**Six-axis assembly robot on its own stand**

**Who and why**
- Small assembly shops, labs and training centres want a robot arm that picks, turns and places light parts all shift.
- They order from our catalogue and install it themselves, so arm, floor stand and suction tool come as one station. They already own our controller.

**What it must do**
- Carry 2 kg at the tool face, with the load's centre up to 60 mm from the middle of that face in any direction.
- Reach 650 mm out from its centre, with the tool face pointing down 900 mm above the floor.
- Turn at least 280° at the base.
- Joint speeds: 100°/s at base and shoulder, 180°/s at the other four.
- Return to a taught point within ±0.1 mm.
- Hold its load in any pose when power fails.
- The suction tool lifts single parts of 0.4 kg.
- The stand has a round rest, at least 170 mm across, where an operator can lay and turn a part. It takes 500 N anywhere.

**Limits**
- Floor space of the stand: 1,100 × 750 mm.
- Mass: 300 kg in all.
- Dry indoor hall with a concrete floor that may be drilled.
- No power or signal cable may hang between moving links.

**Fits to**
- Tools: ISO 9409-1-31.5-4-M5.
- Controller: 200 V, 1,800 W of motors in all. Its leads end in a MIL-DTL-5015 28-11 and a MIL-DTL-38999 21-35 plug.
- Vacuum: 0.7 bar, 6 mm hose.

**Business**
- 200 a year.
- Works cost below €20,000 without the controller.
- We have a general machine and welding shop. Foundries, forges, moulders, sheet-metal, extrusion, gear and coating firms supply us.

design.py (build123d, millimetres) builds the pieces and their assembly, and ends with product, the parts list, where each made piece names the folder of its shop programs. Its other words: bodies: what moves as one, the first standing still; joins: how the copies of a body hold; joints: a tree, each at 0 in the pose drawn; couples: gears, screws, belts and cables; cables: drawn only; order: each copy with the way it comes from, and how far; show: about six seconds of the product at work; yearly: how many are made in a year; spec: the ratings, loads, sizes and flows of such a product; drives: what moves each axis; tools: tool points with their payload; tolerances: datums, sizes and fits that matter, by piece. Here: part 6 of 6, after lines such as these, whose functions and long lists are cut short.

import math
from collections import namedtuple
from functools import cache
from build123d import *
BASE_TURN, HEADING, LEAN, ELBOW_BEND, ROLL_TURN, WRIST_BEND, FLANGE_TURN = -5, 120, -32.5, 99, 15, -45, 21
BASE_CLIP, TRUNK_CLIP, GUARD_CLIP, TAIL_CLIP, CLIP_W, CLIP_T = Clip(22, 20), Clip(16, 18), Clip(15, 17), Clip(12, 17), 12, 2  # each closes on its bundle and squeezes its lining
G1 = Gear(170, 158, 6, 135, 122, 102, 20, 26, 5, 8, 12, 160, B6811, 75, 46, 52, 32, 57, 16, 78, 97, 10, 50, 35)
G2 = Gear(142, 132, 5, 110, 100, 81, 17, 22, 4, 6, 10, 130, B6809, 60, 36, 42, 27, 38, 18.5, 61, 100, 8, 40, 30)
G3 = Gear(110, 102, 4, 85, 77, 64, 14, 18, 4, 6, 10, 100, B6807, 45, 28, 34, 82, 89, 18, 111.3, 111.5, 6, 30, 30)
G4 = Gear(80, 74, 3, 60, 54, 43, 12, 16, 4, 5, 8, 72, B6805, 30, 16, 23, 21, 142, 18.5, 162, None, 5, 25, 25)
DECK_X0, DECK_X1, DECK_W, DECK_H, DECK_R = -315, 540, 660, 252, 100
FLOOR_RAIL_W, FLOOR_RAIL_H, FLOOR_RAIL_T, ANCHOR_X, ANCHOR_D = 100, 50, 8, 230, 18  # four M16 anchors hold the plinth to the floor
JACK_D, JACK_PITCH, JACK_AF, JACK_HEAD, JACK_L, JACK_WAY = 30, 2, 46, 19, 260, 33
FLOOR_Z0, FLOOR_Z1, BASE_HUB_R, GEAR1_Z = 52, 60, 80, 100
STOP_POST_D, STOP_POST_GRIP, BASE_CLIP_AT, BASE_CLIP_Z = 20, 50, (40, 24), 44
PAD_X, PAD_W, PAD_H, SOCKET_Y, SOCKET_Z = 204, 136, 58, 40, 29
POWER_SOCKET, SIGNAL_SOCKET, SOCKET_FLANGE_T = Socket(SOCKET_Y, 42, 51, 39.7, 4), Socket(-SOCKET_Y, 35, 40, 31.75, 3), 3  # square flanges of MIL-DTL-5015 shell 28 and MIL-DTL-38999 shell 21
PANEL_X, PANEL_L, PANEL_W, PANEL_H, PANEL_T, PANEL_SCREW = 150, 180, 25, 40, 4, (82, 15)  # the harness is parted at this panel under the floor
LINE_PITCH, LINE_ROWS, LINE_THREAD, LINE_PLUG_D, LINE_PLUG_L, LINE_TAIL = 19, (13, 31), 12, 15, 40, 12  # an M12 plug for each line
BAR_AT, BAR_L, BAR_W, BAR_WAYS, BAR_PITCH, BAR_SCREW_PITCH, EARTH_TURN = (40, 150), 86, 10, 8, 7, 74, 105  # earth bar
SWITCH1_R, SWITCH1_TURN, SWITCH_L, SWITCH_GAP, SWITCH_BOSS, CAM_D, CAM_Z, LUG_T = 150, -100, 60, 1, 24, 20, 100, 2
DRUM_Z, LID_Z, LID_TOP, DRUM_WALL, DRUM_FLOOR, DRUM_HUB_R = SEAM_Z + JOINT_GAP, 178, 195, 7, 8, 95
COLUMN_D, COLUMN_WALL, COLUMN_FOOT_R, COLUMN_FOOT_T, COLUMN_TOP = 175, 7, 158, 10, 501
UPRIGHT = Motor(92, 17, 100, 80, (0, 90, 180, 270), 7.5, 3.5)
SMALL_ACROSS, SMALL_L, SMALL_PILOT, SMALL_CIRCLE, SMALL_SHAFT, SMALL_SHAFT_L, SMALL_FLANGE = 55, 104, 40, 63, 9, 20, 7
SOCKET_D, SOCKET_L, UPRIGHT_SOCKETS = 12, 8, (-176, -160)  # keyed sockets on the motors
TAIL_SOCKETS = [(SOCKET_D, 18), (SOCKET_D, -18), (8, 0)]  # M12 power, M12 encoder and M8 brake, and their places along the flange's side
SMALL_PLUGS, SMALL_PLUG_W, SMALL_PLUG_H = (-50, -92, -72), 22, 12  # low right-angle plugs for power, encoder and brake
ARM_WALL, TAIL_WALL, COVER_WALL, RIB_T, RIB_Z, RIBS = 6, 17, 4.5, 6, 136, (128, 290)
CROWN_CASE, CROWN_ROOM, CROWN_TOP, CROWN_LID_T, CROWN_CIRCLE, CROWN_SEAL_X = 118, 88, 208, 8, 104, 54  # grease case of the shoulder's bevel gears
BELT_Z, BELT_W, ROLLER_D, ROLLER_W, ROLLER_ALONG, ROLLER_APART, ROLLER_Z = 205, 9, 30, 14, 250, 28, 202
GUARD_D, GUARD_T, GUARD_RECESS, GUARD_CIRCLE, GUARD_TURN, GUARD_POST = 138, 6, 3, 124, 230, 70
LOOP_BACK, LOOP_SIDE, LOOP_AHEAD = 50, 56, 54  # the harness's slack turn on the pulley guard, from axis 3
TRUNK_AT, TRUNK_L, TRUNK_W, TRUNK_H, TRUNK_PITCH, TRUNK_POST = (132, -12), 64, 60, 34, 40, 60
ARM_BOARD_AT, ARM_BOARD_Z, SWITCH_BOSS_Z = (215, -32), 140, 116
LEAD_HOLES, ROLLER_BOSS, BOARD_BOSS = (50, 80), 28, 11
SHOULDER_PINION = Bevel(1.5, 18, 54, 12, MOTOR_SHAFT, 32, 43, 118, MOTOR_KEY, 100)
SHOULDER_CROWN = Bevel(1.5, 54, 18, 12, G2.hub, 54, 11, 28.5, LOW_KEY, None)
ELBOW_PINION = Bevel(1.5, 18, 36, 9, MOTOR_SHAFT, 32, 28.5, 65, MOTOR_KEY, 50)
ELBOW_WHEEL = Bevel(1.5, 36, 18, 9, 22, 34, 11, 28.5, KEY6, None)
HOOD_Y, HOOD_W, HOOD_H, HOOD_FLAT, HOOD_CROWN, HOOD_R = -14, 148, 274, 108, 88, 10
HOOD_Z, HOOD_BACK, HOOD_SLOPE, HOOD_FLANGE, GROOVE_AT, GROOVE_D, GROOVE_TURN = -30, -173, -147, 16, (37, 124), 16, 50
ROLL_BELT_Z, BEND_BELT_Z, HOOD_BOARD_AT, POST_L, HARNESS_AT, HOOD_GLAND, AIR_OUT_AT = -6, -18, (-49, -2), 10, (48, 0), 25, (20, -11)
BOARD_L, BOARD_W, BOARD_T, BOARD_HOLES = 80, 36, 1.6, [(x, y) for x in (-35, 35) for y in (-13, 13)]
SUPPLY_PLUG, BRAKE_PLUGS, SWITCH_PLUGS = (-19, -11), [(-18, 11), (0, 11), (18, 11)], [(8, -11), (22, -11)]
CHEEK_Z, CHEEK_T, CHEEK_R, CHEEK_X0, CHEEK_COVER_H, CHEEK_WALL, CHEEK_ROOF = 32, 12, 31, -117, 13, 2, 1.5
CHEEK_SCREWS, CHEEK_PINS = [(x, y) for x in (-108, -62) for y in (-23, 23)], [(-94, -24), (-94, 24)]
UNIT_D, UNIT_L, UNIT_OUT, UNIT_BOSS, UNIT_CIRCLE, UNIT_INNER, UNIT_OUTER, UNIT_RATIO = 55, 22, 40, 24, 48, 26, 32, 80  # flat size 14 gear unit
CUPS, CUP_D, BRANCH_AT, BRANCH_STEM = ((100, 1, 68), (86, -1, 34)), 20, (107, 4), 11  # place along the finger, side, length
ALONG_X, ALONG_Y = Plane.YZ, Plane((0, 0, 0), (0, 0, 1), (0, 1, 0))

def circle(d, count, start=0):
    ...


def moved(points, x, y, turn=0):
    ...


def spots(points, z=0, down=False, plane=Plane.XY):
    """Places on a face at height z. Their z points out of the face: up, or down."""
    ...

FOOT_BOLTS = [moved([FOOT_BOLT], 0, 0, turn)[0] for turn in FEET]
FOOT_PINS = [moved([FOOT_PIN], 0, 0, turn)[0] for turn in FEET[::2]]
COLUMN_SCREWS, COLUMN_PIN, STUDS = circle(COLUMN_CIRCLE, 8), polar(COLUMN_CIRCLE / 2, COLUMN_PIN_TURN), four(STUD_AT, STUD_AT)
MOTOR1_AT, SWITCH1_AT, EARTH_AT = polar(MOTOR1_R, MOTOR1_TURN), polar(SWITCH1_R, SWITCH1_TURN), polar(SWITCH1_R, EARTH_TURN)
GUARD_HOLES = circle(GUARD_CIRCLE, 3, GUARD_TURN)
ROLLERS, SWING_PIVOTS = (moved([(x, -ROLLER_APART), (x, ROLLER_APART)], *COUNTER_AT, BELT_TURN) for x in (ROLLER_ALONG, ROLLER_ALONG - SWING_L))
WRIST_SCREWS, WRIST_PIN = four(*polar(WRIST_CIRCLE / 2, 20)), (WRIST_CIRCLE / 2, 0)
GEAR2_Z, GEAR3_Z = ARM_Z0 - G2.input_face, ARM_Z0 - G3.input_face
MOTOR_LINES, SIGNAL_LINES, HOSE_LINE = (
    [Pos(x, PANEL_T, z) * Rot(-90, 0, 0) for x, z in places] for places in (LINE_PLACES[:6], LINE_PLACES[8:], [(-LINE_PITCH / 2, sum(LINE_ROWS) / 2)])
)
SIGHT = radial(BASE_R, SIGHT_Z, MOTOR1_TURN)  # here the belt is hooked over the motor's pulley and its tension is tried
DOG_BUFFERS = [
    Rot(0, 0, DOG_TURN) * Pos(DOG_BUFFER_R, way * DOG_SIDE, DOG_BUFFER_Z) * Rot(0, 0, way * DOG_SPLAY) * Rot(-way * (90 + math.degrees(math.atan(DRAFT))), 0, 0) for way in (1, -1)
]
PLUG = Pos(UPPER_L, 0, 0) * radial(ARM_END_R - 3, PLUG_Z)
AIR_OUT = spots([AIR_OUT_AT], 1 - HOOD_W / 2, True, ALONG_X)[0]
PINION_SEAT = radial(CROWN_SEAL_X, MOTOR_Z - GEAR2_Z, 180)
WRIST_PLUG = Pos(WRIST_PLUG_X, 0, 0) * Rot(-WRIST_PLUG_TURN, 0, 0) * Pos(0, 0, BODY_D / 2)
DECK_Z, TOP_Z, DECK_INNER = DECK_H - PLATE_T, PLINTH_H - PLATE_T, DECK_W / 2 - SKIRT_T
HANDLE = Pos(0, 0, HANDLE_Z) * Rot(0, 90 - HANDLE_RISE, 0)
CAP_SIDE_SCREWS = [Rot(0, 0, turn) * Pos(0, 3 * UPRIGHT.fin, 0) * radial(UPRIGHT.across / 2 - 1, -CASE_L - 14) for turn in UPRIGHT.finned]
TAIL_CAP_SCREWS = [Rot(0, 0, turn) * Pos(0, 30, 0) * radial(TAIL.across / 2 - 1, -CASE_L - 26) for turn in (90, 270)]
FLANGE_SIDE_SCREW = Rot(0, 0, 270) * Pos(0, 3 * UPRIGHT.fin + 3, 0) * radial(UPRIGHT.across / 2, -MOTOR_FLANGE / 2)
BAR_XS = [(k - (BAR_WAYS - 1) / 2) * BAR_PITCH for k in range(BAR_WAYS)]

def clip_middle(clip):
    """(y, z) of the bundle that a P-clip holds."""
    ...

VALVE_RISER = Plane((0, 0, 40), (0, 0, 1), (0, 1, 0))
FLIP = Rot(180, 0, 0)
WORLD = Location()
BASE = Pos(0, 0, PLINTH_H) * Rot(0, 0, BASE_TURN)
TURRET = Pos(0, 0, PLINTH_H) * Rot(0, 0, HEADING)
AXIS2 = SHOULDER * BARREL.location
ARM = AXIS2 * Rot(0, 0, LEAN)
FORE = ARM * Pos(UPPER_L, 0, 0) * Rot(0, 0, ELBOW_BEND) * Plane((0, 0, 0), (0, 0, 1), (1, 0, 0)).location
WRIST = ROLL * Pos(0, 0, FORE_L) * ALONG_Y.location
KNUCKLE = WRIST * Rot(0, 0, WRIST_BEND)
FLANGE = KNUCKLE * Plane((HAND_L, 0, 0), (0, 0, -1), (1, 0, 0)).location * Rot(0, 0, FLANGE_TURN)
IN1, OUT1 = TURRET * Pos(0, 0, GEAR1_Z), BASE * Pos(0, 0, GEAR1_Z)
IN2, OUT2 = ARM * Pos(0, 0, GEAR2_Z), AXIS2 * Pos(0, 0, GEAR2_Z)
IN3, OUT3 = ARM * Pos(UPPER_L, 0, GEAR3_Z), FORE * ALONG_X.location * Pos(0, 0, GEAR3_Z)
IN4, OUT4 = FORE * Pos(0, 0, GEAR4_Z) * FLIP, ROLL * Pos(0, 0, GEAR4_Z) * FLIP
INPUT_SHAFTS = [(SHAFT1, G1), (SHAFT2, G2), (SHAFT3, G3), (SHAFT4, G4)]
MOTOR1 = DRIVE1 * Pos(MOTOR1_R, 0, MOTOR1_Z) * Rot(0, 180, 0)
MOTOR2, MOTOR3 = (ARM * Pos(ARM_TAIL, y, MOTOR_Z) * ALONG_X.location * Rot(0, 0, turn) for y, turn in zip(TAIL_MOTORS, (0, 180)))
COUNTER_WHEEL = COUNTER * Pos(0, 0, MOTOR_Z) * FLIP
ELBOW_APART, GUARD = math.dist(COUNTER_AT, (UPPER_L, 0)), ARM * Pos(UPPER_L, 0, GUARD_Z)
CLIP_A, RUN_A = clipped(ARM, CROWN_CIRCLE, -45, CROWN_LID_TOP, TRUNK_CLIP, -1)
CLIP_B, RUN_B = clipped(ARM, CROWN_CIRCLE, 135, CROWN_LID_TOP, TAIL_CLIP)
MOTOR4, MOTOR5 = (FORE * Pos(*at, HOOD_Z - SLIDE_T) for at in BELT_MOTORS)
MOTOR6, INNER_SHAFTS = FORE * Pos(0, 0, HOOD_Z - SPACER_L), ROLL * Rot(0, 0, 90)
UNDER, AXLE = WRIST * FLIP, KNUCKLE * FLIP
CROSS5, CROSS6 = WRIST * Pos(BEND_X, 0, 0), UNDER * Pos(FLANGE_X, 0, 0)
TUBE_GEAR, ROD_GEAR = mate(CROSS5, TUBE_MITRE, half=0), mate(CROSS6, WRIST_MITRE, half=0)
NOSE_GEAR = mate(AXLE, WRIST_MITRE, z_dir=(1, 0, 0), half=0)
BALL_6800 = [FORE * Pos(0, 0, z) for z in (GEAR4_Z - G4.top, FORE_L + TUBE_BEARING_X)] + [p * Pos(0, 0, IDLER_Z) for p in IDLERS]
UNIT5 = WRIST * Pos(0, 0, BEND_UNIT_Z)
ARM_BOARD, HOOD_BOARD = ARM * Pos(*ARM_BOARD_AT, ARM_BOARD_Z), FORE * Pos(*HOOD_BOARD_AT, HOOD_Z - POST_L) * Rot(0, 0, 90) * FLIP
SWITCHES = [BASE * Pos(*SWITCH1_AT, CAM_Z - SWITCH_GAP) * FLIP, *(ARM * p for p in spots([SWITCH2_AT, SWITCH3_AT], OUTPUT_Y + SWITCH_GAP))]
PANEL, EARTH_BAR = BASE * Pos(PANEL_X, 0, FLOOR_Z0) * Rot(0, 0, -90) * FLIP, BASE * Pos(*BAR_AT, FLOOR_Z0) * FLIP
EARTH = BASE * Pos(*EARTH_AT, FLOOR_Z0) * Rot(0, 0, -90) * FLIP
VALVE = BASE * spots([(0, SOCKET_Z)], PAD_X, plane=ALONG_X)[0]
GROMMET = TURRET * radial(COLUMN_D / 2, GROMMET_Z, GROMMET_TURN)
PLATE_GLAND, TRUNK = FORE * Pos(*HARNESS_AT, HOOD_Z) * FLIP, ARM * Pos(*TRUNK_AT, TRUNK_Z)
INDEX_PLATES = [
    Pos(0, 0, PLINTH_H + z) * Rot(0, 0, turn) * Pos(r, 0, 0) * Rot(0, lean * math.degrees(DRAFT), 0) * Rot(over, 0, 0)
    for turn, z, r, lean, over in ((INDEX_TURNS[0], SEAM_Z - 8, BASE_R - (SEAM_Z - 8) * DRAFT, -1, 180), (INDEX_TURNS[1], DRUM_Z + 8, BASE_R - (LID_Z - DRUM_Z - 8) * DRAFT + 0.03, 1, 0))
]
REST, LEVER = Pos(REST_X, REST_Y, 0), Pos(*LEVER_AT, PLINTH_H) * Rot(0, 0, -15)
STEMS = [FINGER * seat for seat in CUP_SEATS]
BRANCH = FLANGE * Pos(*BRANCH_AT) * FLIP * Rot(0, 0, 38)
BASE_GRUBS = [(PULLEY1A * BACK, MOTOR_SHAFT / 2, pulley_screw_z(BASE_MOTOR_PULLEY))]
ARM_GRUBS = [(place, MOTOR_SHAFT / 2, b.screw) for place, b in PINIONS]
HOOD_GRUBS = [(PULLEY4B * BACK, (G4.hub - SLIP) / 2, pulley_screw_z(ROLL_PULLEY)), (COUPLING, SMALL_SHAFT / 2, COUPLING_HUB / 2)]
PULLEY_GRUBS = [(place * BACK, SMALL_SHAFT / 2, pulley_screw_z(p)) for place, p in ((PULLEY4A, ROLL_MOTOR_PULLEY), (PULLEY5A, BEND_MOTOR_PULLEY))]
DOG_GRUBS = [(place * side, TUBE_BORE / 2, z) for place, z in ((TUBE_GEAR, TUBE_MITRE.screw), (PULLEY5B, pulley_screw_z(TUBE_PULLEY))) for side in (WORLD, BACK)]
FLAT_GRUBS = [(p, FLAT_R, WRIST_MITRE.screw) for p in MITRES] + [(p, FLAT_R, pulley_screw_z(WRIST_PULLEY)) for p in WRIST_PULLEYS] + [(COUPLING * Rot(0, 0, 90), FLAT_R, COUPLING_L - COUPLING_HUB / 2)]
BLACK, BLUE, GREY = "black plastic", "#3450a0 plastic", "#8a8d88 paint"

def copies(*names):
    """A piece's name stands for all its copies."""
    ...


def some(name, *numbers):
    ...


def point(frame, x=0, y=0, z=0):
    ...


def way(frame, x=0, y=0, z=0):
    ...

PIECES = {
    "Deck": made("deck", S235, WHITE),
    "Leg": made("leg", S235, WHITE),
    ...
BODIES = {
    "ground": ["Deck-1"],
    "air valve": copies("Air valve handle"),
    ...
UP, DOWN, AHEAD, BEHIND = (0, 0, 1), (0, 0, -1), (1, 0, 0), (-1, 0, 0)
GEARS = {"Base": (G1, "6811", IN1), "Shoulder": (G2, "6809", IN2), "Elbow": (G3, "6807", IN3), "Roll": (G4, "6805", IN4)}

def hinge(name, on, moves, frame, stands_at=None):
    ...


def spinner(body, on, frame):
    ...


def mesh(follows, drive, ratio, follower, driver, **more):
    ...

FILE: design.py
def belted(follows, drive, follower, driver, belt):
    return {"follows": follows, "drive": drive, "between": [follower, driver], "belt": belt}


JOINTS = [
    hinge("base", "ground", "turret", IN1, 0), hinge("shoulder", "turret", "upper arm", IN2, LEAN), hinge("elbow", "upper arm", "elbow housing", IN3, ELBOW_BEND),
    hinge("roll", "elbow housing", "forearm", IN4 * FLIP, ROLL_TURN), hinge("bend", "forearm", "knuckle", WRIST, WRIST_BEND), hinge("flange", "knuckle", "tool", FLANGE, FLANGE_TURN),
    spinner("base input", "turret", IN1), spinner("base motor", "turret", MOTOR1 * FLIP),
    spinner("shoulder input", "upper arm", IN2), spinner("shoulder motor", "upper arm", MOTOR2 * FLIP),
    spinner("elbow input", "upper arm", IN3), spinner("countershaft", "upper arm", COUNTER_WHEEL * FLIP), spinner("elbow motor", "upper arm", MOTOR3 * FLIP),
    *[spinner(name, "upper arm", ARM * p) for name, p in zip(("back roller", "front roller"), spots(ROLLERS, ROLLER_Z))],
    *[spinner(name, "forearm", p) for name, p in zip(("bend idler", "flange idler"), BALL_6800[2:])],
    spinner("roll input", "elbow housing", IN4 * FLIP), spinner("roll motor", "elbow housing", MOTOR4),
    spinner("bend input", "forearm", UNIT5), spinner("bend cross shaft", "forearm", CROSS5), spinner("tube", "forearm", TUBE_GEAR), spinner("bend motor", "elbow housing", MOTOR5),
    spinner("flange input", "knuckle", NOSE_GEAR), spinner("axle", "knuckle", AXLE), spinner("flange cross shaft", "forearm", CROSS6), spinner("rod", "forearm", ROD_GEAR),
    {**spinner("air valve", "ground", VALVE * VALVE_RISER.location), "range": [0, 90], "holds_by": ["Air valve-1", "Air valve handle-1"]},
]
# The shafts of axes 5 and 6 pass through the axes before them. Each couple gives only its own axis's share of the turn, and the controller adds the rest
# Both bevel pairs of the upper arm run under 5 m/s, in closed cases half filled with grease; the lids and motor 3 are bedded in flange sealant
COUPLES = [
    mesh("base input", "base", -G1.ratio, "Base wave generator-1", "Base flexspline-1", unit=True),
    belted("base motor", "base input", "Base motor pulley-1", "Base pulley-1", "Base belt-1"),
    mesh("shoulder input", "shoulder", -G2.ratio, "Shoulder wave generator-1", "Shoulder flexspline-1", unit=True),
    mesh("shoulder motor", "shoulder input", SHOULDER_CROWN.teeth / SHOULDER_PINION.teeth, "Shoulder pinion-1", "Shoulder crown-1"),
    mesh("elbow input", "elbow", G3.ratio, "Elbow wave generator-1", "Elbow circular spline-1", unit=True),
    belted("countershaft", "elbow input", "Counter pulley-1", "Elbow pulley-1", "Elbow belt-1"),
    mesh("elbow motor", "countershaft", ELBOW_WHEEL.teeth / ELBOW_PINION.teeth, "Elbow pinion-1", "Elbow wheel-1"),
    mesh("roll input", "roll", G4.ratio, "Roll wave generator-1", "Roll circular spline-1", unit=True),
    belted("roll motor", "roll input", "Roll motor pulley-1", "Roll pulley-1", "Roll belt-1"),
    mesh("bend input", "bend", -UNIT_RATIO, "Bend wave generator-1", "Bend unit output-1", unit=True),
    belted("bend cross shaft", "bend input", "Wrist pulley-1", "Wrist pulley-2", "Bend cheek belt-1"),
    mesh("tube", "bend cross shaft", -1, "Tube mitre-1", "Wrist mitre-2"),
    belted("bend motor", "tube", "Bend motor pulley-1", "Tube pulley-1", "Bend belt-1"),
    mesh("flange input", "flange", -UNIT_RATIO, "Flange wave generator-1", "Flange unit output-1", unit=True),
    mesh("axle", "flange input", -1, "Wrist mitre-4", "Wrist mitre-5"),
    belted("flange cross shaft", "axle", "Wrist pulley-3", "Wrist pulley-4", "Flange cheek belt-1"),
    mesh("rod", "flange cross shaft", -1, "Wrist mitre-1", "Wrist mitre-3"),
]


def drive(joint, motor, k, rated, peak, speed, **more):
    return {"joint": joint, "by": [f"{motor} motor stator-{k}", f"{motor} motor rotor-{k}"], "rated": rated, "peak": peak, "speed": speed, "brake": True, **more}

# Motor 6 turns with the bend as well as with the roll
DRIVES = [
    drive("base", "Upright", 1, 130, 200, 150), drive("shoulder", "Tail", 1, 140, 280, 120), drive("elbow", "Tail", 2, 50, 100, 200),
    drive("roll", "Wrist", 1, 10, 15, 250), drive("bend", "Wrist", 2, 7, 15, 250, **{"with": "roll"}), drive("flange", "Wrist", 3, 5, 8, 350, **{"with": "roll"}),
]


# ---- Joins
def joined(how, host, *names):
    return [[c, host, how] for c in copies(*names)]


def seated(number, k, shaft, housing=None):
    """A bearing without a housing floats."""
    return [[f"Bearing {number} inner-{k}", shaft, "press"]] + [[f"Bearing {number} outer-{k}", housing, "glue"]] * bool(housing)


def bonded(shaft, *hubs):
    return [[hub, shaft, "glue"] for hub in hubs]


# Every screw, stud and set screw goes in with medium thread locker, and hubs with retaining compound against fretting: the wrist's mitres once their shims are picked
# The shoulder's crown and the rod's coupling stay dry, since they come off to move shims and to change belts
# Dowel pins are m6 in reamed H7 holes; both are drawn at their nominal size
JOINS = [
    *joined("weld", "Deck-1", "Leg", "Deck beam", "Jack nut", "Post", "Edge rail", "Rest post"), *joined("weld", "Top plate-1", "Post"), *joined("weld", "Rest plate-1", "Rest post", "Rest sleeve"),
    *joined("weld", "Floor rail-1", "Leg-1", "Leg-3"), *joined("weld", "Floor rail-2", "Leg-2", "Leg-4"),
    *joined("press", "Rest disc-1", "Ball unit"), *joined("glue", "Lever post-1", "Lever handle"), *joined("press", "Base-1", "Foot pin", "Stop post"), *joined("press", "Stop post-1", "Stop buffer"),
    *joined("glue", "Base-1", "Index plate-1"), *joined("glue", "Drum-1", "Index plate-2"), *joined("press", "Lid-1", "Lid pin"), *joined("snap", "Drum-1", "Sight plug"),
    *joined("press", "Lid-1", "Column pin"), *joined("press", "Column-1", "Shoulder pin"), *joined("snap", "Column-1", "Grommet"),
    *joined("press", "Upper arm-1", "Stop pin", "Elbow stop pin"), *joined("press", "Stop pin-1", "Stop pad"), *joined("press", "Shoulder-1", "Sector pin"),
    *joined("press", "Elbow housing-1", "Buffer peg"), *joined("press", "Buffer peg-1", "Elbow buffer-1"), *joined("press", "Buffer peg-2", "Elbow buffer-2"),
    *joined("press", "Shoulder input cover-1", "Pinion seal"), *joined("press", "Crown lid-1", "Crown lid seal"), *joined("press", "Well lid-1", "Well lid seal"),
    *joined("glue", "Countershaft-1", "Elbow wheel", "Counter pulley"), *joined("snap", "Countershaft-1", "Wheel circlip", "Counter circlip"),
    *joined("press", "Elbow housing-1", "Motor plate pin"), *joined("press", "Neck-1", "Neck pin"), *joined("press", "Forearm-1", "Index ring", "Wrist pin"),
    *joined("press", "Wrist body-1", "Cheek pin"), *joined("press", "Tool flange-1", "Tool pin", "Flange pin"), *joined("press", "Tool beam-1", "Tool spigot"),
    *joined("press", "Long cup stem-1", "Suction cup-1"), *joined("press", "Short cup stem-1", "Suction cup-2"),
    *seated("6904", 1, "Countershaft-1"), *seated("6804", 1, "Countershaft-1"), *seated("6807", 3, "Shoulder pinion-1"), *seated("6805", 3, "Trunnion-1", "Flange cheek-1"),
    *joined("glue", "Tube shaft-1", "Bearing 6800 inner-1", "Tube pulley", "Tube mitre"), *joined("glue", "Roll input shaft-1", "Bearing 6800 outer-1"), *seated("6800", 2, "Tube shaft-1", "Wrist body-1"),
    *seated("F686", 1, "Drive rod-1", "Wrist body-1"), *seated("6800", 3, "Idler post-1"), *seated("6800", 4, "Idler post-2"),
    *bonded("Drive rod-1", "Wrist mitre-1", "Bearing 686 inner-7"), *bonded("Flange wave generator-1", "Wrist mitre-5"), *bonded("Bend wave generator-1", "Wrist pulley-2"),
]
for k, (housing, pulley) in enumerate((("Bend cheek-1", 1), ("Flange cheek-1", 3), ("Trunnion-1", 4)), 1):
    JOINS += seated("686", 2 * k - 1, f"Cross shaft-{k}", housing) + seated("686", 2 * k, f"Cross shaft-{k}", housing)
    JOINS += bonded(f"Cross shaft-{k}", f"Wrist mitre-{k + 1}", f"Wrist pulley-{pulley}")
OUTPUT_LINKS = {"Base": "Base-1", "Shoulder": "Shoulder-1", "Elbow": "Elbow housing-1", "Roll": "Forearm-1"}
for axis, (g, number, _) in GEARS.items():
    JOINS += seated(number, 1, f"{axis} input shaft-1", OUTPUT_LINKS[axis]) + seated(number, 2, f"{axis} input shaft-1")
    JOINS += joined("glue", f"{axis} input shaft-1", f"{axis} wave generator") + joined("snap", f"{axis} input shaft-1", f"{axis} snap ring") + joined("press", f"{axis} outer race-1", f"{axis} seal")
    JOINS += joined("glue", f"{axis} input shaft-1", f"{axis} pulley") if g is not G2 else []
    JOINS += joined("press", OUTPUT_LINKS[axis], f"{axis} guard tube") + joined("snap", f"{axis} input shaft-1", f"{axis} circlip") if g is not G4 else []


# ---- Order of assembly
def put(names, frame=WORLD, side=UP, travel=60):
    names = [names] if isinstance(names, str) else names
    return {"put": names if names[0][0] == "@" else copies(*names), "from": way(frame, *side), "travel": travel}


def first(*names):
    return {"put": copies(*names)}


def group(name, steps, frame, side, travel):
    """Builds a group aside, and puts it in."""
    return [{"group": name, "steps": steps}, put("@" + name, frame, side, travel)]


def slid(name, frame, *moves):
    return {"put": [name], "path": [way(frame, *move) for move in moves]}


def offered(name, frame, places, rise, aside=90):
    """Fasteners under an overhang: each comes in from the side, then goes down its hole."""
    return [slid(f"{name}-{k}", frame, (0, 0, rise), tuple(Vector(*at).normalized() * aside)) for k, at in enumerate(places, 1)]


def belt(name):
    return {"put": copies(name), "in_place": "wound"}


def rings(number, k):
    return [f"Bearing {number} inner-{k}", f"Bearing {number} outer-{k}"]


def tightened(name, k, grubs, travel=12):
    return put(f"{name}-{k}", grubs[k - 1][0], AHEAD, travel)


def set_on_flat(k, travel=12):
    return tightened("Hub set screw", k, FLAT_GRUBS, travel)


def servo(motor, k):
    parts = ("case", "stator", "brake", "encoder", "rotor") + ("cap",) * (motor != "Wrist")
    return [f"{motor} motor {part}-{k}" for part in parts]


def gear_steps(axis, *before):
    """A joint is stacked on its output link, all from the input side. The bearings are put on their shaft on the bench, and slide into their seats with it.
    The flexspline goes over the shaft on the bench too, teeth first, so that the wave generator enters by its open mouth; then both go into the circular spline together."""
    g, number, frame = GEARS[axis]
    k, far = list(GEARS).index(axis), g.top + 100
    shaft = [
        first(f"{axis} input shaft"), put(f"{axis} wave generator", frame, DOWN, 35), put(rings(number, 1), frame, DOWN, 15), put(f"{axis} snap ring", frame, DOWN, 10),
        put(rings(number, 2), frame, UP, g.top - g.rear + 2), *[put("Crown shim-1", frame, UP, 30)] * (g is G2), put(f"Input key-{k + 1}", INPUT_SHAFTS[k][0], AHEAD, 5),
        put(f"{axis} flexspline", frame, UP, g.top + g.spline_w),
    ]
    cover = group("grease case", [first("Shoulder input cover"), put("Pinion seal", IN2 * PINION_SEAT, UP, 15)], frame, UP, far) if g is G2 else [put(f"{axis} input cover", frame, UP, far)]
    return [
        first(OUTPUT_LINKS[axis]), *before, *([put(f"{axis} guard tube", frame, UP, 50)] if g is not G4 else []), put(f"{axis} circular spline", frame, UP, far),
        *group(f"{axis} bearing", [first(f"{axis} inner race", f"{axis} outer race"), put(f"{axis} seal", frame, DOWN, 12)], frame, UP, far),
        put(f"{axis} spline screw", frame), *group(f"{axis} shaft", shaft, frame, UP, far), put(f"{axis} wave washer", frame, UP, far), *cover,
    ]


def cross_shaft_steps(k, housing, frame):
    return [
        first(housing), put(rings("686", 2 * k - 1), frame, DOWN, 10), put(f"Cross shaft-{k}", frame, UP, 45), put(rings("686", 2 * k), frame, UP, 20),
        put(f"Mitre shim-{k}", frame, DOWN, 15), put(f"Wrist mitre-{k + 1}", frame, DOWN, 15), set_on_flat(k + 1),
    ]


def unit(axis):
    return [f"{axis} unit case", f"{axis} unit output", f"{axis} wave generator"]


def cheek_steps(side, frame, belt_name):
    """Screws, pulleys, belt, idler and cover of one cheek; side is 0 or 1."""
    of = lambda name, n: some(name, *range(n * side + 1, n * side + n + 1))
    return [
        put(of("Cheek screw", 4), frame), put(of("Wrist pulley", 2), frame, UP, 12), *[set_on_flat(2 * side + k) for k in (6, 7)], belt(belt_name),
        *group(f"idler {side + 1}", [first(*of("Idler post", 1)), put(rings("6800", side + 3), frame, UP, 10)], frame, UP, 15), put(of("Idler screw", 1), frame),
        put(of("Cheek cover", 1), frame, UP, 20), put(of("Cheek cover screw", 4), frame),
    ]


WRIST_STEPS = [
    first("Wrist body"), {**slid("Bearing F686 inner-1", WRIST, (8, 0, 0), (0, 0, 50)), "put": rings("F686", 1)},
    *group("tube", [first("Tube shaft"), put(rings("6800", 2), FORE, UP, 30)], WRIST, BEHIND, 90),
    slid("Tube mitre-1", WRIST, (13, 0, 0), (0, 0, 50)), *[tightened("Dog screw", k, DOG_GRUBS, 40) for k in (1, 2)], put("Drive rod", WRIST, BEHIND, 360),
    slid("Rod shim-1", WRIST, (14, 0, 0), (0, 0, -50)), slid("Wrist mitre-1", WRIST, (12, 0, 0), (0, 0, -50)), set_on_flat(1, 45),
    put(some("Cheek pin", 1, 2), WRIST, UP, 20), put(some("Cheek pin", 3, 4), UNDER, UP, 20),
    *group("bend cheek", [
        *cross_shaft_steps(1, "Bend cheek", WRIST), put(unit("Bend"), WRIST, DOWN, 40), put("Bend unit screw", WRIST),
        put("Knuckle", WRIST, DOWN, 20), put("Knuckle screw", WRIST, DOWN), put(unit("Flange"), KNUCKLE, AHEAD, 40), put("Flange unit screw", KNUCKLE, AHEAD),
        slid("Wrist mitre-5", KNUCKLE, (-12, 0, 0), (0, 0, -45)), set_on_flat(5, 40),
        *group("trunnion", cross_shaft_steps(3, "Trunnion", AXLE), AXLE, UP, 30), put("Trunnion screw", AXLE),
    ], WRIST, UP, 110),
    *group("flange cheek", [*cross_shaft_steps(2, "Flange cheek", UNDER), put(rings("6805", 3), UNDER, DOWN, 12)], UNDER, UP, 40),
    *cheek_steps(0, WRIST, "Bend cheek belt"), *cheek_steps(1, UNDER, "Flange cheek belt"),
    *group("flange", [first("Tool flange"), put("Flange pin", FLANGE, DOWN, 10), put("Tool pin", FLANGE, UP, 15)], FLANGE, UP, 15), put("Flange screw", FLANGE), put("Wrist plug", WRIST * WRIST_PLUG, UP, 20),
]
FOREARM_STEPS = [
    *gear_steps("Roll"), put("Index ring", IN4, UP, 130), put("Neck", IN4, UP, 170), put("Roll brim screw", IN4, UP, 80), put("Neck pin", FORE, DOWN, 15), put("Wrist pin", FORE, UP, 15),
    *group("wrist", WRIST_STEPS, FORE, UP, 260), *offered("Wrist screw", WRIST * ALONG_X.location, WRIST_SCREWS, 20), put(rings("6800", 1), FORE, DOWN, 45),
    put("Roll pulley", FORE, DOWN, 70), tightened("Hood set screw", 1, HOOD_GRUBS), put("Tube pulley", FORE, DOWN, 40), *[tightened("Dog screw", k, DOG_GRUBS) for k in (3, 4)],
    put(rings("686", 7), FORE, DOWN, 20),
]
# Motors 4 and 5 go in at the inner ends of their slots, into belts that are held open through the windows; then they are drawn outward and screwed fast
ELBOW_STEPS = [
    *gear_steps("Elbow", put("Buffer peg", FORE, AHEAD, 25), put("Elbow buffer", FORE, AHEAD, 20)), put("Air outlet", FORE * AIR_OUT, UP, 15), *group("forearm", FOREARM_STEPS, FORE, UP, 130), put("Neck screw", FORE, DOWN, 90),
    put("Motor plate pin", FORE, DOWN, 20), belt("Roll belt"), belt("Bend belt"), put("Motor plate", FORE, DOWN, 40), put("Motor plate screw", FORE, DOWN), put("Hood gland", FORE, DOWN, 15),
    put("Coupling", FORE, DOWN, 20), set_on_flat(10),
    *[step for k, axis in enumerate(("Roll", "Bend"), 1) for step in group(f"{axis} drive", [
        first(*servo("Wrist", k)), put(f"Motor slide-{k}", FORE, UP, 25), put(some("Wrist motor screw", *range(4 * k - 3, 4 * k + 1)), FORE, DOWN, 120),
        put(f"{axis} motor pulley", FORE, UP, 20), tightened("Pulley set screw", k, PULLEY_GRUBS),
    ], FORE, DOWN, 40)],
    put("Slide screw", FORE, DOWN, 120), put("Motor spacer", FORE, DOWN, 40), put(servo("Wrist", 3), FORE, DOWN, 30), put("Spacer screw", FORE, DOWN, 150), tightened("Hood set screw", 2, HOOD_GRUBS, 90),
    put("Board post", FORE, DOWN, 20), put("Brake board-2", FORE, DOWN, 140), put(some("Board screw", 5, 6, 7, 8), FORE, DOWN, 140), put("Hood", FORE, DOWN, 150), put("Hood screw", FORE, DOWN, 150),
]
COUNTER_STEPS = [
    first("Countershaft"), put(rings("6904", 1), ARM, DOWN, 15), put("Wheel key", ARM, AHEAD, 8), put("Elbow wheel", ARM, UP, 80), put("Wheel circlip", ARM),
    put(rings("6804", 1), ARM, UP, 40),
]
# The stop sector is screwed fast first; then the shoulder is drilled through it, and both are reamed as one for the dowels
SHOULDER_STEPS = [
    *gear_steps("Shoulder", put("Stop sector", AXIS2, UP, 20), put("Sector screw", AXIS2), put("Sector pin", AXIS2, UP, 30)),
    put("Shoulder cap", AXIS2, DOWN, 15), put("Shoulder cap screw", AXIS2, DOWN, 20),
]


def tail_drive(axis, k):
    """A tail motor with its pinion. It goes in right after its wheel, so that the backlash is tried while the shims can still be reached."""
    steps = [first(f"{axis} pinion"), *[put(rings("6807", 3), ARM, AHEAD, 60)] * (k == 1), put(f"Pinion shim-{k}", ARM, BEHIND, 40), put(servo("Tail", k), ARM, BEHIND, 45), tightened("Arm set screw", k, ARM_GRUBS)]
    steps += [put(f"Tail cap screw-{n}", (MOTOR2, MOTOR3)[k - 1] * p, UP, 15) for n, p in enumerate(TAIL_CAP_SCREWS, 2 * k - 1)]
    return [*group(f"{axis} drive", steps, ARM, BEHIND, 110), put(some("Tail motor screw", *range(4 * k - 3, 4 * k + 1)), ARM, BEHIND, 190)]


ARM_STEPS = [
    first("Upper arm"), put(["Stop pin", "Elbow stop pin"], ARM, DOWN, 40), put("Stop pad", ARM, DOWN, 20), put("Wheel shim", ARM, UP, 130),
    *group("countershaft", COUNTER_STEPS, ARM, UP, 130), put("Counter wave washer", ARM),
    *group("well lid", [first("Well lid"), put("Well lid seal", ARM, UP, 10)], ARM, UP, 60), put("Well lid screw", ARM), *tail_drive("Elbow", 2), put("Counter key", ARM, AHEAD, 8),
    put(["Reference switch-2", "Reference switch-3"], ARM), put(["Switch nut-2", "Switch nut-3"], ARM), put("Grease plug", ARM * PLUG, UP, 20),
    *group("shoulder joint", SHOULDER_STEPS, ARM, DOWN, 125), put("Shoulder brim screw", ARM, UP, 110),
    *group("elbow joint", ELBOW_STEPS, ARM, DOWN, 135), put("Elbow brim screw", ARM, UP, 110),
    put("Shoulder crown", ARM, UP, 90), put("Crown shim-2", ARM, UP, 70), put("Shoulder circlip", ARM, UP, 70), *tail_drive("Shoulder", 1),
    put(["Counter pulley", "Elbow pulley"], ARM, UP, 40), put(["Counter circlip", "Elbow circlip"], ARM, UP, 25), belt("Elbow belt"),
    *[step for k in (1, 2) for step in group(f"roller {k}", [first(f"Roller arm-{k}"), put([f"Roller stud-{k}", f"Roller ring-{k}"], ARM, UP, 30), put(f"Roller nut-{k}", ARM, DOWN, 15)], ARM, UP, 100)], put("Roller arm screw", ARM, UP, 100),
    *group("crown lid", [first("Crown lid"), put("Crown lid seal", ARM, DOWN, 12)], ARM, UP, 35), put(["Trunk clip", "Tail clip"], ARM, UP, 20), put("Crown lid screw", ARM),
    put("Guard post", ARM, UP, 100), put("Pulley guard", ARM, UP, 20), put("Guard clip", ARM, UP, 20), put(["Guard screw", "Guard flat screw"], ARM),
    put("Brake board-1", ARM, UP, 100), put(some("Board screw", 1, 2, 3, 4), ARM, UP, 100),
    put("Trunk post", ARM, UP, 100), put("Trunk plug", ARM, UP, 40), put("Trunk screw", ARM), put("Arm cover", ARM, UP, 20), put("Arm cover screw", ARM),
]
LID_STEPS = [
    first("Lid"), put("Lid pin", TURRET, DOWN, 15), put("Column pin", TURRET, UP, 20), put("Motor stool", TURRET, UP, 15), put("Stool screw", TURRET),
    *group("base drive", [
        first(*servo("Upright", 1)), *[put(f"Motor cap screw-{k}", MOTOR1 * p, UP, 15) for k, p in enumerate(CAP_SIDE_SCREWS, 1)],
        put("Motor flange screw", MOTOR1 * FLANGE_SIDE_SCREW, UP, 15), put("Base motor pulley", TURRET, DOWN, 45), tightened("Base set screw", 1, BASE_GRUBS),
    ], TURRET, UP, 100), put("Upright motor screw", TURRET, UP, 200),
    put("Column", TURRET, UP, 260), put("Column screw", TURRET, DOWN), put("Grommet", GROMMET, UP, 15), put(["Shoulder stud", "Shoulder pin", "Tag screw"], TURRET, UP, 20),
    *group("bridge", [first("Cable bridge"), put("Trunk gland", TURRET, UP, 15), put("Gland nut", TURRET, DOWN, 15)], TURRET, UP, 15), put("Bridge screw", TURRET),
]
# The lid comes down on its long dowels with its stool slid inward, while a hook through the sight hole holds the belt open for the motor's pulley
ROBOT_STEPS = [
    *gear_steps("Base"), put("Drum", TURRET, UP, 120), put("Base brim screw", TURRET), put("Base pulley", TURRET), put("Base circlip", TURRET, UP, 30), belt("Base belt"),
    put("Reference switch-1", BASE, DOWN, 100), put("Switch nut-1", BASE, DOWN), put("Earth lug", BASE, DOWN), put("Earth screw", BASE, DOWN), put("Base clip", BASE, DOWN), put("Base clip screw", BASE, DOWN),
    *group("plug panel", [first("Plug panel"), put(["Motor line plug", "Signal line plug", "Hose union"], BASE, BEHIND, 40)], BASE, DOWN, 60), put("Earth bar", BASE, DOWN),
    put(["Panel screw", "Earth bar screw"], BASE, DOWN), *[put(f"Dog buffer-{k}", TURRET * p, UP, 15) for k, p in enumerate(DOG_BUFFERS, 1)],
    *group("column", LID_STEPS, TURRET, UP, 50), put("Lid screw", TURRET, DOWN, 200), put("Sight plug", TURRET * SIGHT, UP, 15),
    put(["Power socket", "Signal socket"], BASE, AHEAD, 20), put(["Power socket screw", "Socket screw"], BASE, AHEAD, 80), put(["Air valve", "Air valve handle"], BASE, AHEAD, 20), put("Stop post", BASE), put("Stop buffer", BASE, UP, 70),
    *[put(f"Index plate-{k}", place, AHEAD, 10) for k, place in enumerate(INDEX_PLATES, 1)], put("Base plate", BASE, DOWN, 15), put("Base plate screw", BASE, DOWN, 20),
    *group("arm", ARM_STEPS, TURRET, UP, 65), *offered("Dome nut", TURRET, [(x, 0) for x, _ in STUDS], 12, 150),
]
TOOL_STEPS = [
    first("Tool beam"), put(["Tool spigot", "Tool finger"], FLANGE, DOWN, 10), put(some("Tool screw", 5, 6), FLANGE), put("Air branch", FLANGE, DOWN, 15), put("Branch nut", FLANGE, UP, 10),
    put("Long cup stem", STEMS[0], UP, 15), put("Short cup stem", STEMS[1], UP, 15), *[put(f"Suction cup-{k}", stem, UP, 10) for k, stem in enumerate(STEMS, 1)],
]
# The plinth is anchored before its lower skirt slides on; the upper skirt's back half goes on past the jack bolts, and comes off for service
ORDER = [
    first("Deck"), put(["Leg", "Jack nut"], WORLD, DOWN, 10), put("Deck beam", WORLD, DOWN, DECK_Z), put("Floor rail", WORLD, DOWN, FLOOR_RAIL_H + 10),
    put(["Post", "Edge rail", "Rest post"], WORLD, UP, 10), put("Top plate", WORLD, UP, 10), put("Rest plate", WORLD, UP, 10), put("Rest sleeve", WORLD, DOWN, 10),
    put("Lever post", WORLD, UP, 10), put("Lever screw", WORLD, DOWN), put("Lever handle", LEVER * HANDLE, UP, 30),
    put("Upper skirt-1", WORLD, (0, -1, 0), 300), put(some("Skirt screw", 1, 2, 3, 4), WORLD, (0, -1, 0), 20), put("Jack bolt", WORLD, UP, JACK_L),
    put("Upper skirt-2", WORLD, (0, 1, 0), 350), put(some("Skirt screw", 5, 6, 7, 8), WORLD, (0, 1, 0), 20), put("Lower skirt", WORLD, BEHIND, DECK_X1 - DECK_X0), put("End plate", WORLD, AHEAD, 10),
    *[put(some("Deck screw", *range(10 * k + 1, 10 * k + 11)) + some("Low screw", 2 * k + 1, 2 * k + 2), WORLD, (0, 2 * k - 1, 0), 20) for k in (0, 1)], put(some("Deck screw", 21, 22, 23), WORLD, AHEAD, 20),
    *group("spindle", [first("Rest spindle"), put("Rest nut-1", WORLD, UP, 170)], WORLD, DOWN, 140), put("Rest nut-2", WORLD, UP, 50), put("Rest disc", WORLD, UP, 40), put("Ball unit", WORLD, UP, 20),
    *group("robot", ROBOT_STEPS, WORLD, UP, 130), *offered("Foot pin", BASE, FOOT_PINS, 95, 200), *offered("Foot bolt", BASE, FOOT_BOLTS[:-1], 95, 200), put("Strap", WORLD, UP, 20), put("Strap bolt", WORLD, UP, 110),
    *group("suction tool", TOOL_STEPS, FLANGE, UP, 20), put(some("Tool screw", 1, 2, 3, 4), FLANGE),
]


# ---- Harness
def on(body, frame, *points):
    """Points on a body; a fourth number is the radius of a wide bend there."""
    return [(body, Vector(point(frame, *p[:3])), sum(p[3:])) for p in points]


def cable(d, finish, stations):
    return {"d": d, "finish": finish, "through": [[body, [round(v, 2) for v in at], [round(v, 3) for v in along.normalized()]] for body, at, along in stations]}


def laid(d, finish, *legs):
    """Straight runs between corners, which are bent at a little over three diameters, or wider."""
    corners = [c for leg in legs for c in leg]
    at = [p for _, p, _ in corners]
    stations = [(*corners[0][:2], at[1] - at[0])]
    for (body, p, wide), before, after in zip(corners[1:], at, at[2:]):
        a, b = (p - before).normalized(), (after - p).normalized()
        back = max(3.3 * d, wide) * math.tan(math.radians(a.get_angle(b)) / 2)
        stations += [(body, p - a * back, a), (body, p + b * back, b)] if back > 1 else [(body, p, b)]
    return cable(d, finish, stations + [(*corners[-1][:2], at[-1] - at[-2])])


def hung(d, finish, *legs):
    """A free loop through its points."""
    points = [c for leg in legs for c in leg]
    at = [p for _, p, _ in points]
    return cable(d, finish, [(body, p, after - before) for (body, p, _), before, after in zip(points, [at[0], *at], [*at[1:], at[-1]])])


# Each cable keeps its lane through the guard tubes: the hose in the middle, the wrist's and the boards' cables round it, those of motors 1 to 3 outside
WRIST_LANES, ELBOW_LANES, OUTER_LANES, TAIL_CLIP_LANES = circle(11.5, 8), circle(10.5, 7), circle(23, 10, -86), circle(6.5, 2, 225) + circle(7.5, 2, 135)
TRUNK_PINS = [(y, z) for y in (-20, 12) for z in (-9, 0, 9)] + [(22, 0), (-4, 0)]  # power, encoders, brakes, air
# The places on the plug panel, seen from the base: those of motors 1 to 6; of their encoders, the arm's board and the hood's board; and of the hose
POWER, SIGNAL, (AIR,) = ([point(BASE.inverse() * PANEL * p)[1:] for p in lines] for lines in (MOTOR_LINES, SIGNAL_LINES, HOSE_LINE))
# The base's clip gathers the four thick lines in its middle, and the thin ones round them
BASE_CLIP_LINES = [POWER[1], POWER[2], AIR, POWER[0], *[SIGNAL[k] for k in (0, 7, 1, 6, 2)], *POWER[3:], *SIGNAL[3:6]]
BASE_CLIP_LANES = circle(8, 4, 45) + circle(17.5, 11)
PLUG_END, PLUG_BACK, SOCKET_BACK, PANEL_ROUND = PANEL_X - PANEL_T - LINE_PLUG_L, PANEL_X - PANEL_T + LINE_TAIL, PAD_X - 12, (PANEL_X + 10, PANEL_L / 2 + 9)


def to_socket(d, finish, line, socket, middle, spread):
    """A line's short tail, from the panel to its pins."""
    ends = (PLUG_BACK, *line), (SOCKET_BACK, socket + (line[0] - middle) * spread, SOCKET_Z + (line[1] - SOCKET_Z) * spread)
    return cable(d, finish, [("ground", Vector(point(BASE, *p)), Vector(way(BASE, *AHEAD))) for p in ends])


def into_bar(k):
    return on("ground", EARTH_BAR, (BAR_XS[k], 28, BAR_W / 2), (BAR_XS[k], 0, BAR_W / 2))


def earthed(d, k, x, y, z):
    """An earth wire from behind the panel, round its end and under a rib, into way k of the bar."""
    lane = 9.5 + 2.9 * (k - 1)
    return laid(d, GREEN_YELLOW, on("ground", BASE, (x, y, z), (PANEL_X + 23, y, z), (*PANEL_ROUND, lane), (BAR_AT[0] + BAR_XS[k], PANEL_ROUND[1], lane)), into_bar(k))


def up_column(line, lane):
    """From a plug on the panel through the clip under the base's floor, and up through axis 1."""
    in_tube, (x, aside) = moved([lane], 0, 0, HEADING - BASE_TURN)[0], BASE_CLIP_LANES[BASE_CLIP_LINES.index(line)]
    y, z, end = BASE_CLIP_AT[1] - BASE_CLIP.reach + aside, BASE_CLIP_Z - clip_middle(BASE_CLIP)[1] + x, PANEL_X - PANEL_T if line is AIR else PLUG_END
    return on("ground", BASE, (end, *line), (PLUG_END - 12, *line), (BASE_CLIP_AT[0] + 18, y, z), (x, y, z), (*in_tube, GEAR1_Z)) + on("turret", TURRET, (*lane, LID_TOP + 15))


def through_clip(run, circle_d, lane_at, rise, place=None):
    """Out of a guard tube, over the lid's mouth and through its clip."""
    a, b, _ = (run.inverse() * lane_at).position
    y, z = place or (b, -a)
    return on("upper arm", run, (a, b, rise - 0.5 * a * (not place)), (circle_d / 2 - 12, y, z), (circle_d / 2 + (22 if place else 16), y, z))


def into_arm(line, lane, place=None):
    """On through the gland at the column's top and through axis 2. place: the lane in the tail motors' clip."""
    u, v = lane
    return up_column(line, lane) + on("turret", AXIS2, (-v, u, v), (-v, u, GEAR2_Z)) + through_clip(RUN_B if place else RUN_A, CROWN_CIRCLE, AXIS2 * Pos(-v, u), 8 if place else 5, place)


def into_housing(lane):
    """Through the clip on the pulley guard, once round axis 3 in a slack turn that winds and unwinds with the elbow, and down its guard tube."""
    a, b, _ = point(GUARD.inverse() * FORE, 0, *lane)
    (clip_x, clip_y), z = moved([(0, -GUARD_CLIP.reach)], *GUARD_HOLES[0])[0], GUARD_T + clip_middle(GUARD_CLIP)[1]
    back, side, ahead, out, small = b - LOOP_BACK, LOOP_SIDE - b, LOOP_AHEAD - b, clip_y + b, LOOP_SIDE / 2 - 1 - b
    turn = [(clip_x - 20, out, z + a, small), (ahead, out, z + a, side), (ahead, side, z + a, side), (back, side, z + a, small), (back, b, z + 2 + a / 2, small), (a, b, z + 5 + a / 2)]
    return on("upper arm", GUARD, *turn) + on("elbow housing", FORE, (GEAR3_Z, *lane))


def into_hood(lane):
    y, z = lane
    return into_housing(lane) + on("elbow housing", FORE, (HARNESS_AT[0] - z, y, z), (HARNESS_AT[0] - z, y, HOOD_Z - 40))


def at_trunk_plug(k, way):
    """Out of the trunk's plug, toward axis 2 (-1) or axis 3 (1)."""
    y, z = TRUNK_PINS[k]
    return on("upper arm", TRUNK, (way * TRUNK_L / 2, y, TRUNK_H / 2 + z), (way * (TRUNK_L / 2 + 11), y, TRUNK_H / 2 + z))


def parted(d, finish, line, lane, k, *beyond):
    """The two lengths of a line that passes the trunk's plug."""
    return [laid(d, finish, into_arm(line, lane), at_trunk_plug(k, -1)[::-1]), laid(d, finish, at_trunk_plug(k, 1), *beyond)]


def to_tail_motor(k, socket):
    return on("upper arm", (MOTOR2, MOTOR3)[k], *[(LEAD_HOLES[0], TAIL_SOCKETS[socket][1], TAIL_WALL + SOCKET_L + ahead) for ahead in (42, 0)])


def to_upright_motor(lane, side, z):
    """Through the gland at the column's top, over and down beside the bridge, and out by the grommet. The lead that leaves lower comes down nearer the middle."""
    x, over = -24 - 1.5 * side, COLUMN_TOP + 54
    down = on("turret", TURRET, (*lane, over), (x, -46, over), (x, -46, COLUMN_TOP - 30))
    return down + on("turret", GROMMET, (-side, 0, 1.5 * side - 42), (-side, 0, 42)) + on("turret", MOTOR1, (12, -88, z), (12, -UPRIGHT.across / 2 - 2, z))


def to_wrist_motor(k, plug):
    """Into the side of a motor's low plug; the leads of motor 6 first go round beside it."""
    x, z, way = (SMALL_ACROSS + SMALL_PLUG_H) / 2, SMALL_PLUGS[plug], (-1, 1, 1 if plug == 2 else -1)[k]
    y = (34.5, 36, 36)[k] if plug == 2 else (30, 30, 36)[k]
    return on("elbow housing", WRIST_MOTORS[k], *[(48, way * y, -18)] * (k == 2 and plug < 2), (x, way * y, z), (x, way * SMALL_PLUG_W / 2, z))


def plugged(body, board, at, high=30):
    """Down into a plug on a board."""
    return on(body, board, (*at, high), (*at, BOARD_T))


WRIST_MOTORS, ORANGE, VIOLET, LEAD_BLACK, HOSE, YELLOW = (MOTOR4, MOTOR5, MOTOR6), "#c8702a plastic", "#5d4a80 plastic", "black rubber", "#c2b27a plastic", "#d6c04a plastic"
GREEN_YELLOW = "#9fb428 plastic"
# Supply rails, from the controller's cabinet:
#   three-phase 200 V from six fused servo amplifiers, through the contactors that the stop button opens: motors 1 to 3 take 3 A (9 A peak) on 4 x 0.75 mm2, motors 4 to 6 take 0.9 A (2.7 A peak) on 4 x 0.34 mm2. Their 18 phases take the power socket's 13 A poles; its four larger ones take the earth, brake 1's pair and the screens
#   24 V for the brakes, from one output and one release button for each axis in the cabinet; an output drops with its amplifier's enable and with the stop circuit. Brake 1 (0.5 A) has a screened pair in motor 1's cable and its suppressor at its output.
#     Brakes 2 and 3 (0.5 A each) go by the signal socket to the arm's board, brakes 4 to 6 (0.25 A each) to the hood's board; there each has a fuse and a 33 V suppressor, so that it closes in its rated 20 ms
#   24 V 0.1 A, always on, for the three reference switches (10 mA each), which go to the controller's inputs: switch 1 directly, 2 and 3 by the arm's board; the wrist's absolute encoders need none
#   5 V 1 A for the six encoders, each on its own shielded cable from the signal socket to the amplifier's input; a motor's thermal protector shares that cable
#   earth: 2.5 mm2 from the power socket's leading earth pole to the earth bar, and on to the base's own screw; from the bar a wire to each motor's plug on the panel, and in its cable to its case and the link that carries it
# Each line of the harness ends in an M12 plug on the panel under the base's floor, so both looms are finished and tested on the bench, and the main one is threaded from the arm down through axes 2 and 1
# To change the belt of axis 1, the plugs and the clip are undone from below with the lid's screws, and the loom draws up with the column
# The harness is torsion cable for 360 degrees a metre, clamped on both sides of each joint: under the base's floor, at the column's top, on the crown's lid, on the pulley guard and in the motor plate
CABLES = [
    laid(6, ORANGE, up_column(POWER[0], OUTER_LANES[8]), to_upright_motor(OUTER_LANES[8], 2.4, UPRIGHT_SOCKETS[0])),
    laid(4.5, LEAD_BLACK, up_column(SIGNAL[0], OUTER_LANES[9]), to_upright_motor(OUTER_LANES[9], -3.2, UPRIGHT_SOCKETS[1])),

    laid(3, LEAD_BLACK, on("ground", BASE, (SOCKET_BACK, -SOCKET_Y - 12, SOCKET_Z), (PANEL_X + 26, -SOCKET_Y - 12, SOCKET_Z), (PANEL_ROUND[0], -PANEL_ROUND[1], 18), (*SWITCH1_AT, 18), (*SWITCH1_AT, CAM_Z - SWITCH_GAP - SWITCH_L))),
    *[to_socket(3, ORANGE, line, POWER_SOCKET.y, 2.5 * LINE_PITCH, 0.6) for line in POWER],
    *[to_socket(3, VIOLET, line, SIGNAL_SOCKET.y, -2 * LINE_PITCH, 0.45) for line in SIGNAL],
    to_socket(6, HOSE, AIR, 0, 0, 0),
    laid(3.5, GREEN_YELLOW, on("ground", EARTH, (18, 0, 3), (EARTH_AT[1] - BAR_AT[1] + 38, 0, 3)), on("ground", EARTH_BAR, (BAR_XS[0], 38, BAR_W / 2), (BAR_XS[0], 0, BAR_W / 2))),
    earthed(3.5, 1, SOCKET_BACK, SOCKET_Y, SOCKET_Z - 15),
    *[earthed(2.2, k, PLUG_BACK, y, z - 3) for k, (y, z) in enumerate(POWER, 2)],
    *[laid(5.5, ORANGE, into_arm(POWER[k + 1], OUTER_LANES[3 * k], TAIL_CLIP_LANES[k]), to_tail_motor(k, 0)) for k in (0, 1)],
    *[laid(4.5, VIOLET, into_arm(SIGNAL[k + 1], OUTER_LANES[k + 1], TAIL_CLIP_LANES[k + 2]), to_tail_motor(k, 1)) for k in (0, 1)],
    *[laid(3, LEAD_BLACK, plugged("upper arm", ARM_BOARD, BRAKE_PLUGS[k], z - ARM_BOARD_Z)[::-1], on("upper arm", ARM, (175, 6, z), (100, 10, z), (20, 74, z)), to_tail_motor(k, 2)) for k, z in enumerate((170, 174))],
    laid(4.5, GREY, into_arm(SIGNAL[6], WRIST_LANES[7]), on("upper arm", ARM, (95, -50, 215), (150, -50, 205)), plugged("upper arm", ARM_BOARD, SUPPLY_PLUG, 55)),
    laid(3, LEAD_BLACK, on("upper arm", SWITCHES[1], (0, 0, SWITCH_L), (0, 0, SWITCH_L + 20)), on("upper arm", ARM, (100, 16, 178), (180, 10, 178)), plugged("upper arm", ARM_BOARD, SWITCH_PLUGS[0], 42)),
    laid(3, LEAD_BLACK, on("upper arm", SWITCHES[2], (0, 0, SWITCH_L), (0, 0, SWITCH_L + 20)), plugged("upper arm", ARM_BOARD, SWITCH_PLUGS[1], 38)),
    *parted(4, GREY, SIGNAL[7], WRIST_LANES[6], 6, into_hood(ELBOW_LANES[6]), on("elbow housing", FORE, (45, -36, -72), (-42, -36, -72)), plugged("elbow housing", HOOD_BOARD, SUPPLY_PLUG, 32)),
    *[c for k in range(3) for c in parted(4.5, ORANGE, POWER[k + 3], WRIST_LANES[k], k, into_hood(ELBOW_LANES[k]), to_wrist_motor(k, 0))],
    *[c for k in range(3) for c in parted(4.5, VIOLET, SIGNAL[k + 3], WRIST_LANES[k + 3], k + 3, into_hood(ELBOW_LANES[k + 3]), to_wrist_motor(k, 1))],
    *[laid(3, LEAD_BLACK, plugged("elbow housing", HOOD_BOARD, BRAKE_PLUGS[plug], 26 + 5 * k)[::-1], on("elbow housing", FORE, (-40, y, -66 - 5 * k)), to_wrist_motor(k, 2))
      for k, (plug, y) in enumerate(((2, 34), (0, -36), (1, 36)))],
    *parted(6, HOSE, AIR, (0, 0), 7, into_housing((0, 0)), on("elbow housing", FORE, (56, 0, 0), (32, 34, 14), (-28, 34, 14), (-52, *AIR_OUT_AT), (6 - HOOD_W / 2, *AIR_OUT_AT))),
    hung(6, HOSE, on("elbow housing", FORE * AIR_OUT, (0, 0, 16), (0, 0, 30)), on("elbow housing", FORE, (-112, 30, 50), (-66, 54, 150)),
         on("forearm", FORE, (0, 72, 185), (56, 42, 190), (76, -5, 160), (76, -90, 175), (72, -122, 250), (74, -25, 248), (62, 77, 240), (20, 94, 310), (-40, 72, 380)),
         on("tool", FLANGE, (-45, 0, 18), (20, 2, 30), (BRANCH_AT[0] - 20, BRANCH_AT[1], 34), (*BRANCH_AT, BRANCH_STEM + 8), (*BRANCH_AT, BRANCH_STEM))),
    *[hung(4, YELLOW, on("tool", BRANCH, (40, 4 * side, 26), (55, 4 * side, 26)), on("tool", stem, (15, 35, length - 30), (0, 20, length - 28), (0, 5, length - 28))) for stem, (_, side, length) in zip(STEMS, CUPS)],
]


# ---- Close positions
def cheek_dowels(*heights):
    """Each pair of holes is reamed in one set-up, and held to a zone of 0.015."""
    return {"features": [{"at": [*at, z], "size": "H7", "position": 0.015} for z in heights for at in CHEEK_PINS]}


# Both dowels of the stop sector and of each cheek bear load, so both stand in round holes
TOLERANCES = {
    "Wrist body": cheek_dowels(CHEEK_Z - 4, 4 - CHEEK_Z), "Bend cheek": cheek_dowels(CHEEK_Z + 4), "Flange cheek": cheek_dowels(CHEEK_Z + 4),
    "together": [["Shoulder", "Stop sector"]],
}

product = {
    "name": "Six-axis robot",
    "yearly": 200,
    "pieces": PIECES,
    "bodies": BODIES,
    "joins": JOINS,
    "joints": JOINTS,
    "couples": COUPLES,
    "drives": DRIVES,
    # The robot's 2 kg are rated at the flange. The fitted tool weighs 0.4 kg and is for light parts: 0.4 kg on one cup at a time, at a safety factor of 2 and full speed
    "tools": [{"on": "Tool flange-1", "at": point(FLANGE), "payload_kg": 2}],
    "cables": CABLES,
    "order": ORDER,
    "tolerances": TOLERANCES,
    "show": [
        {"move": {"base": 55, "shoulder": 60, "elbow": -15, "roll": 75, "bend": 45, "flange": -21}, "seconds": 1.6},
        {"move": {"shoulder": 80, "elbow": -10}, "seconds": 0.7},
        {"move": {"shoulder": 40, "elbow": -15, "bend": 75}, "seconds": 0.7},
        {"move": {"base": -110, "roll": -105, "flange": 160}, "seconds": 1.6},
        {"move": {"shoulder": 78, "elbow": -8, "bend": 45}, "seconds": 0.7},
        {"move": {"base": 0, "shoulder": 0, "elbow": 0, "roll": 0, "bend": 0, "flange": 0}, "seconds": 1.4},
    ],
    # The mass is an estimate: 95 kg for the arm, and 155 kg for the plinth and the tool
    "spec": {"grams": 250000, "volts": 200, "watts": 1800, "mates": [["Tool flange-1", "PCD 31.5"]]},
}
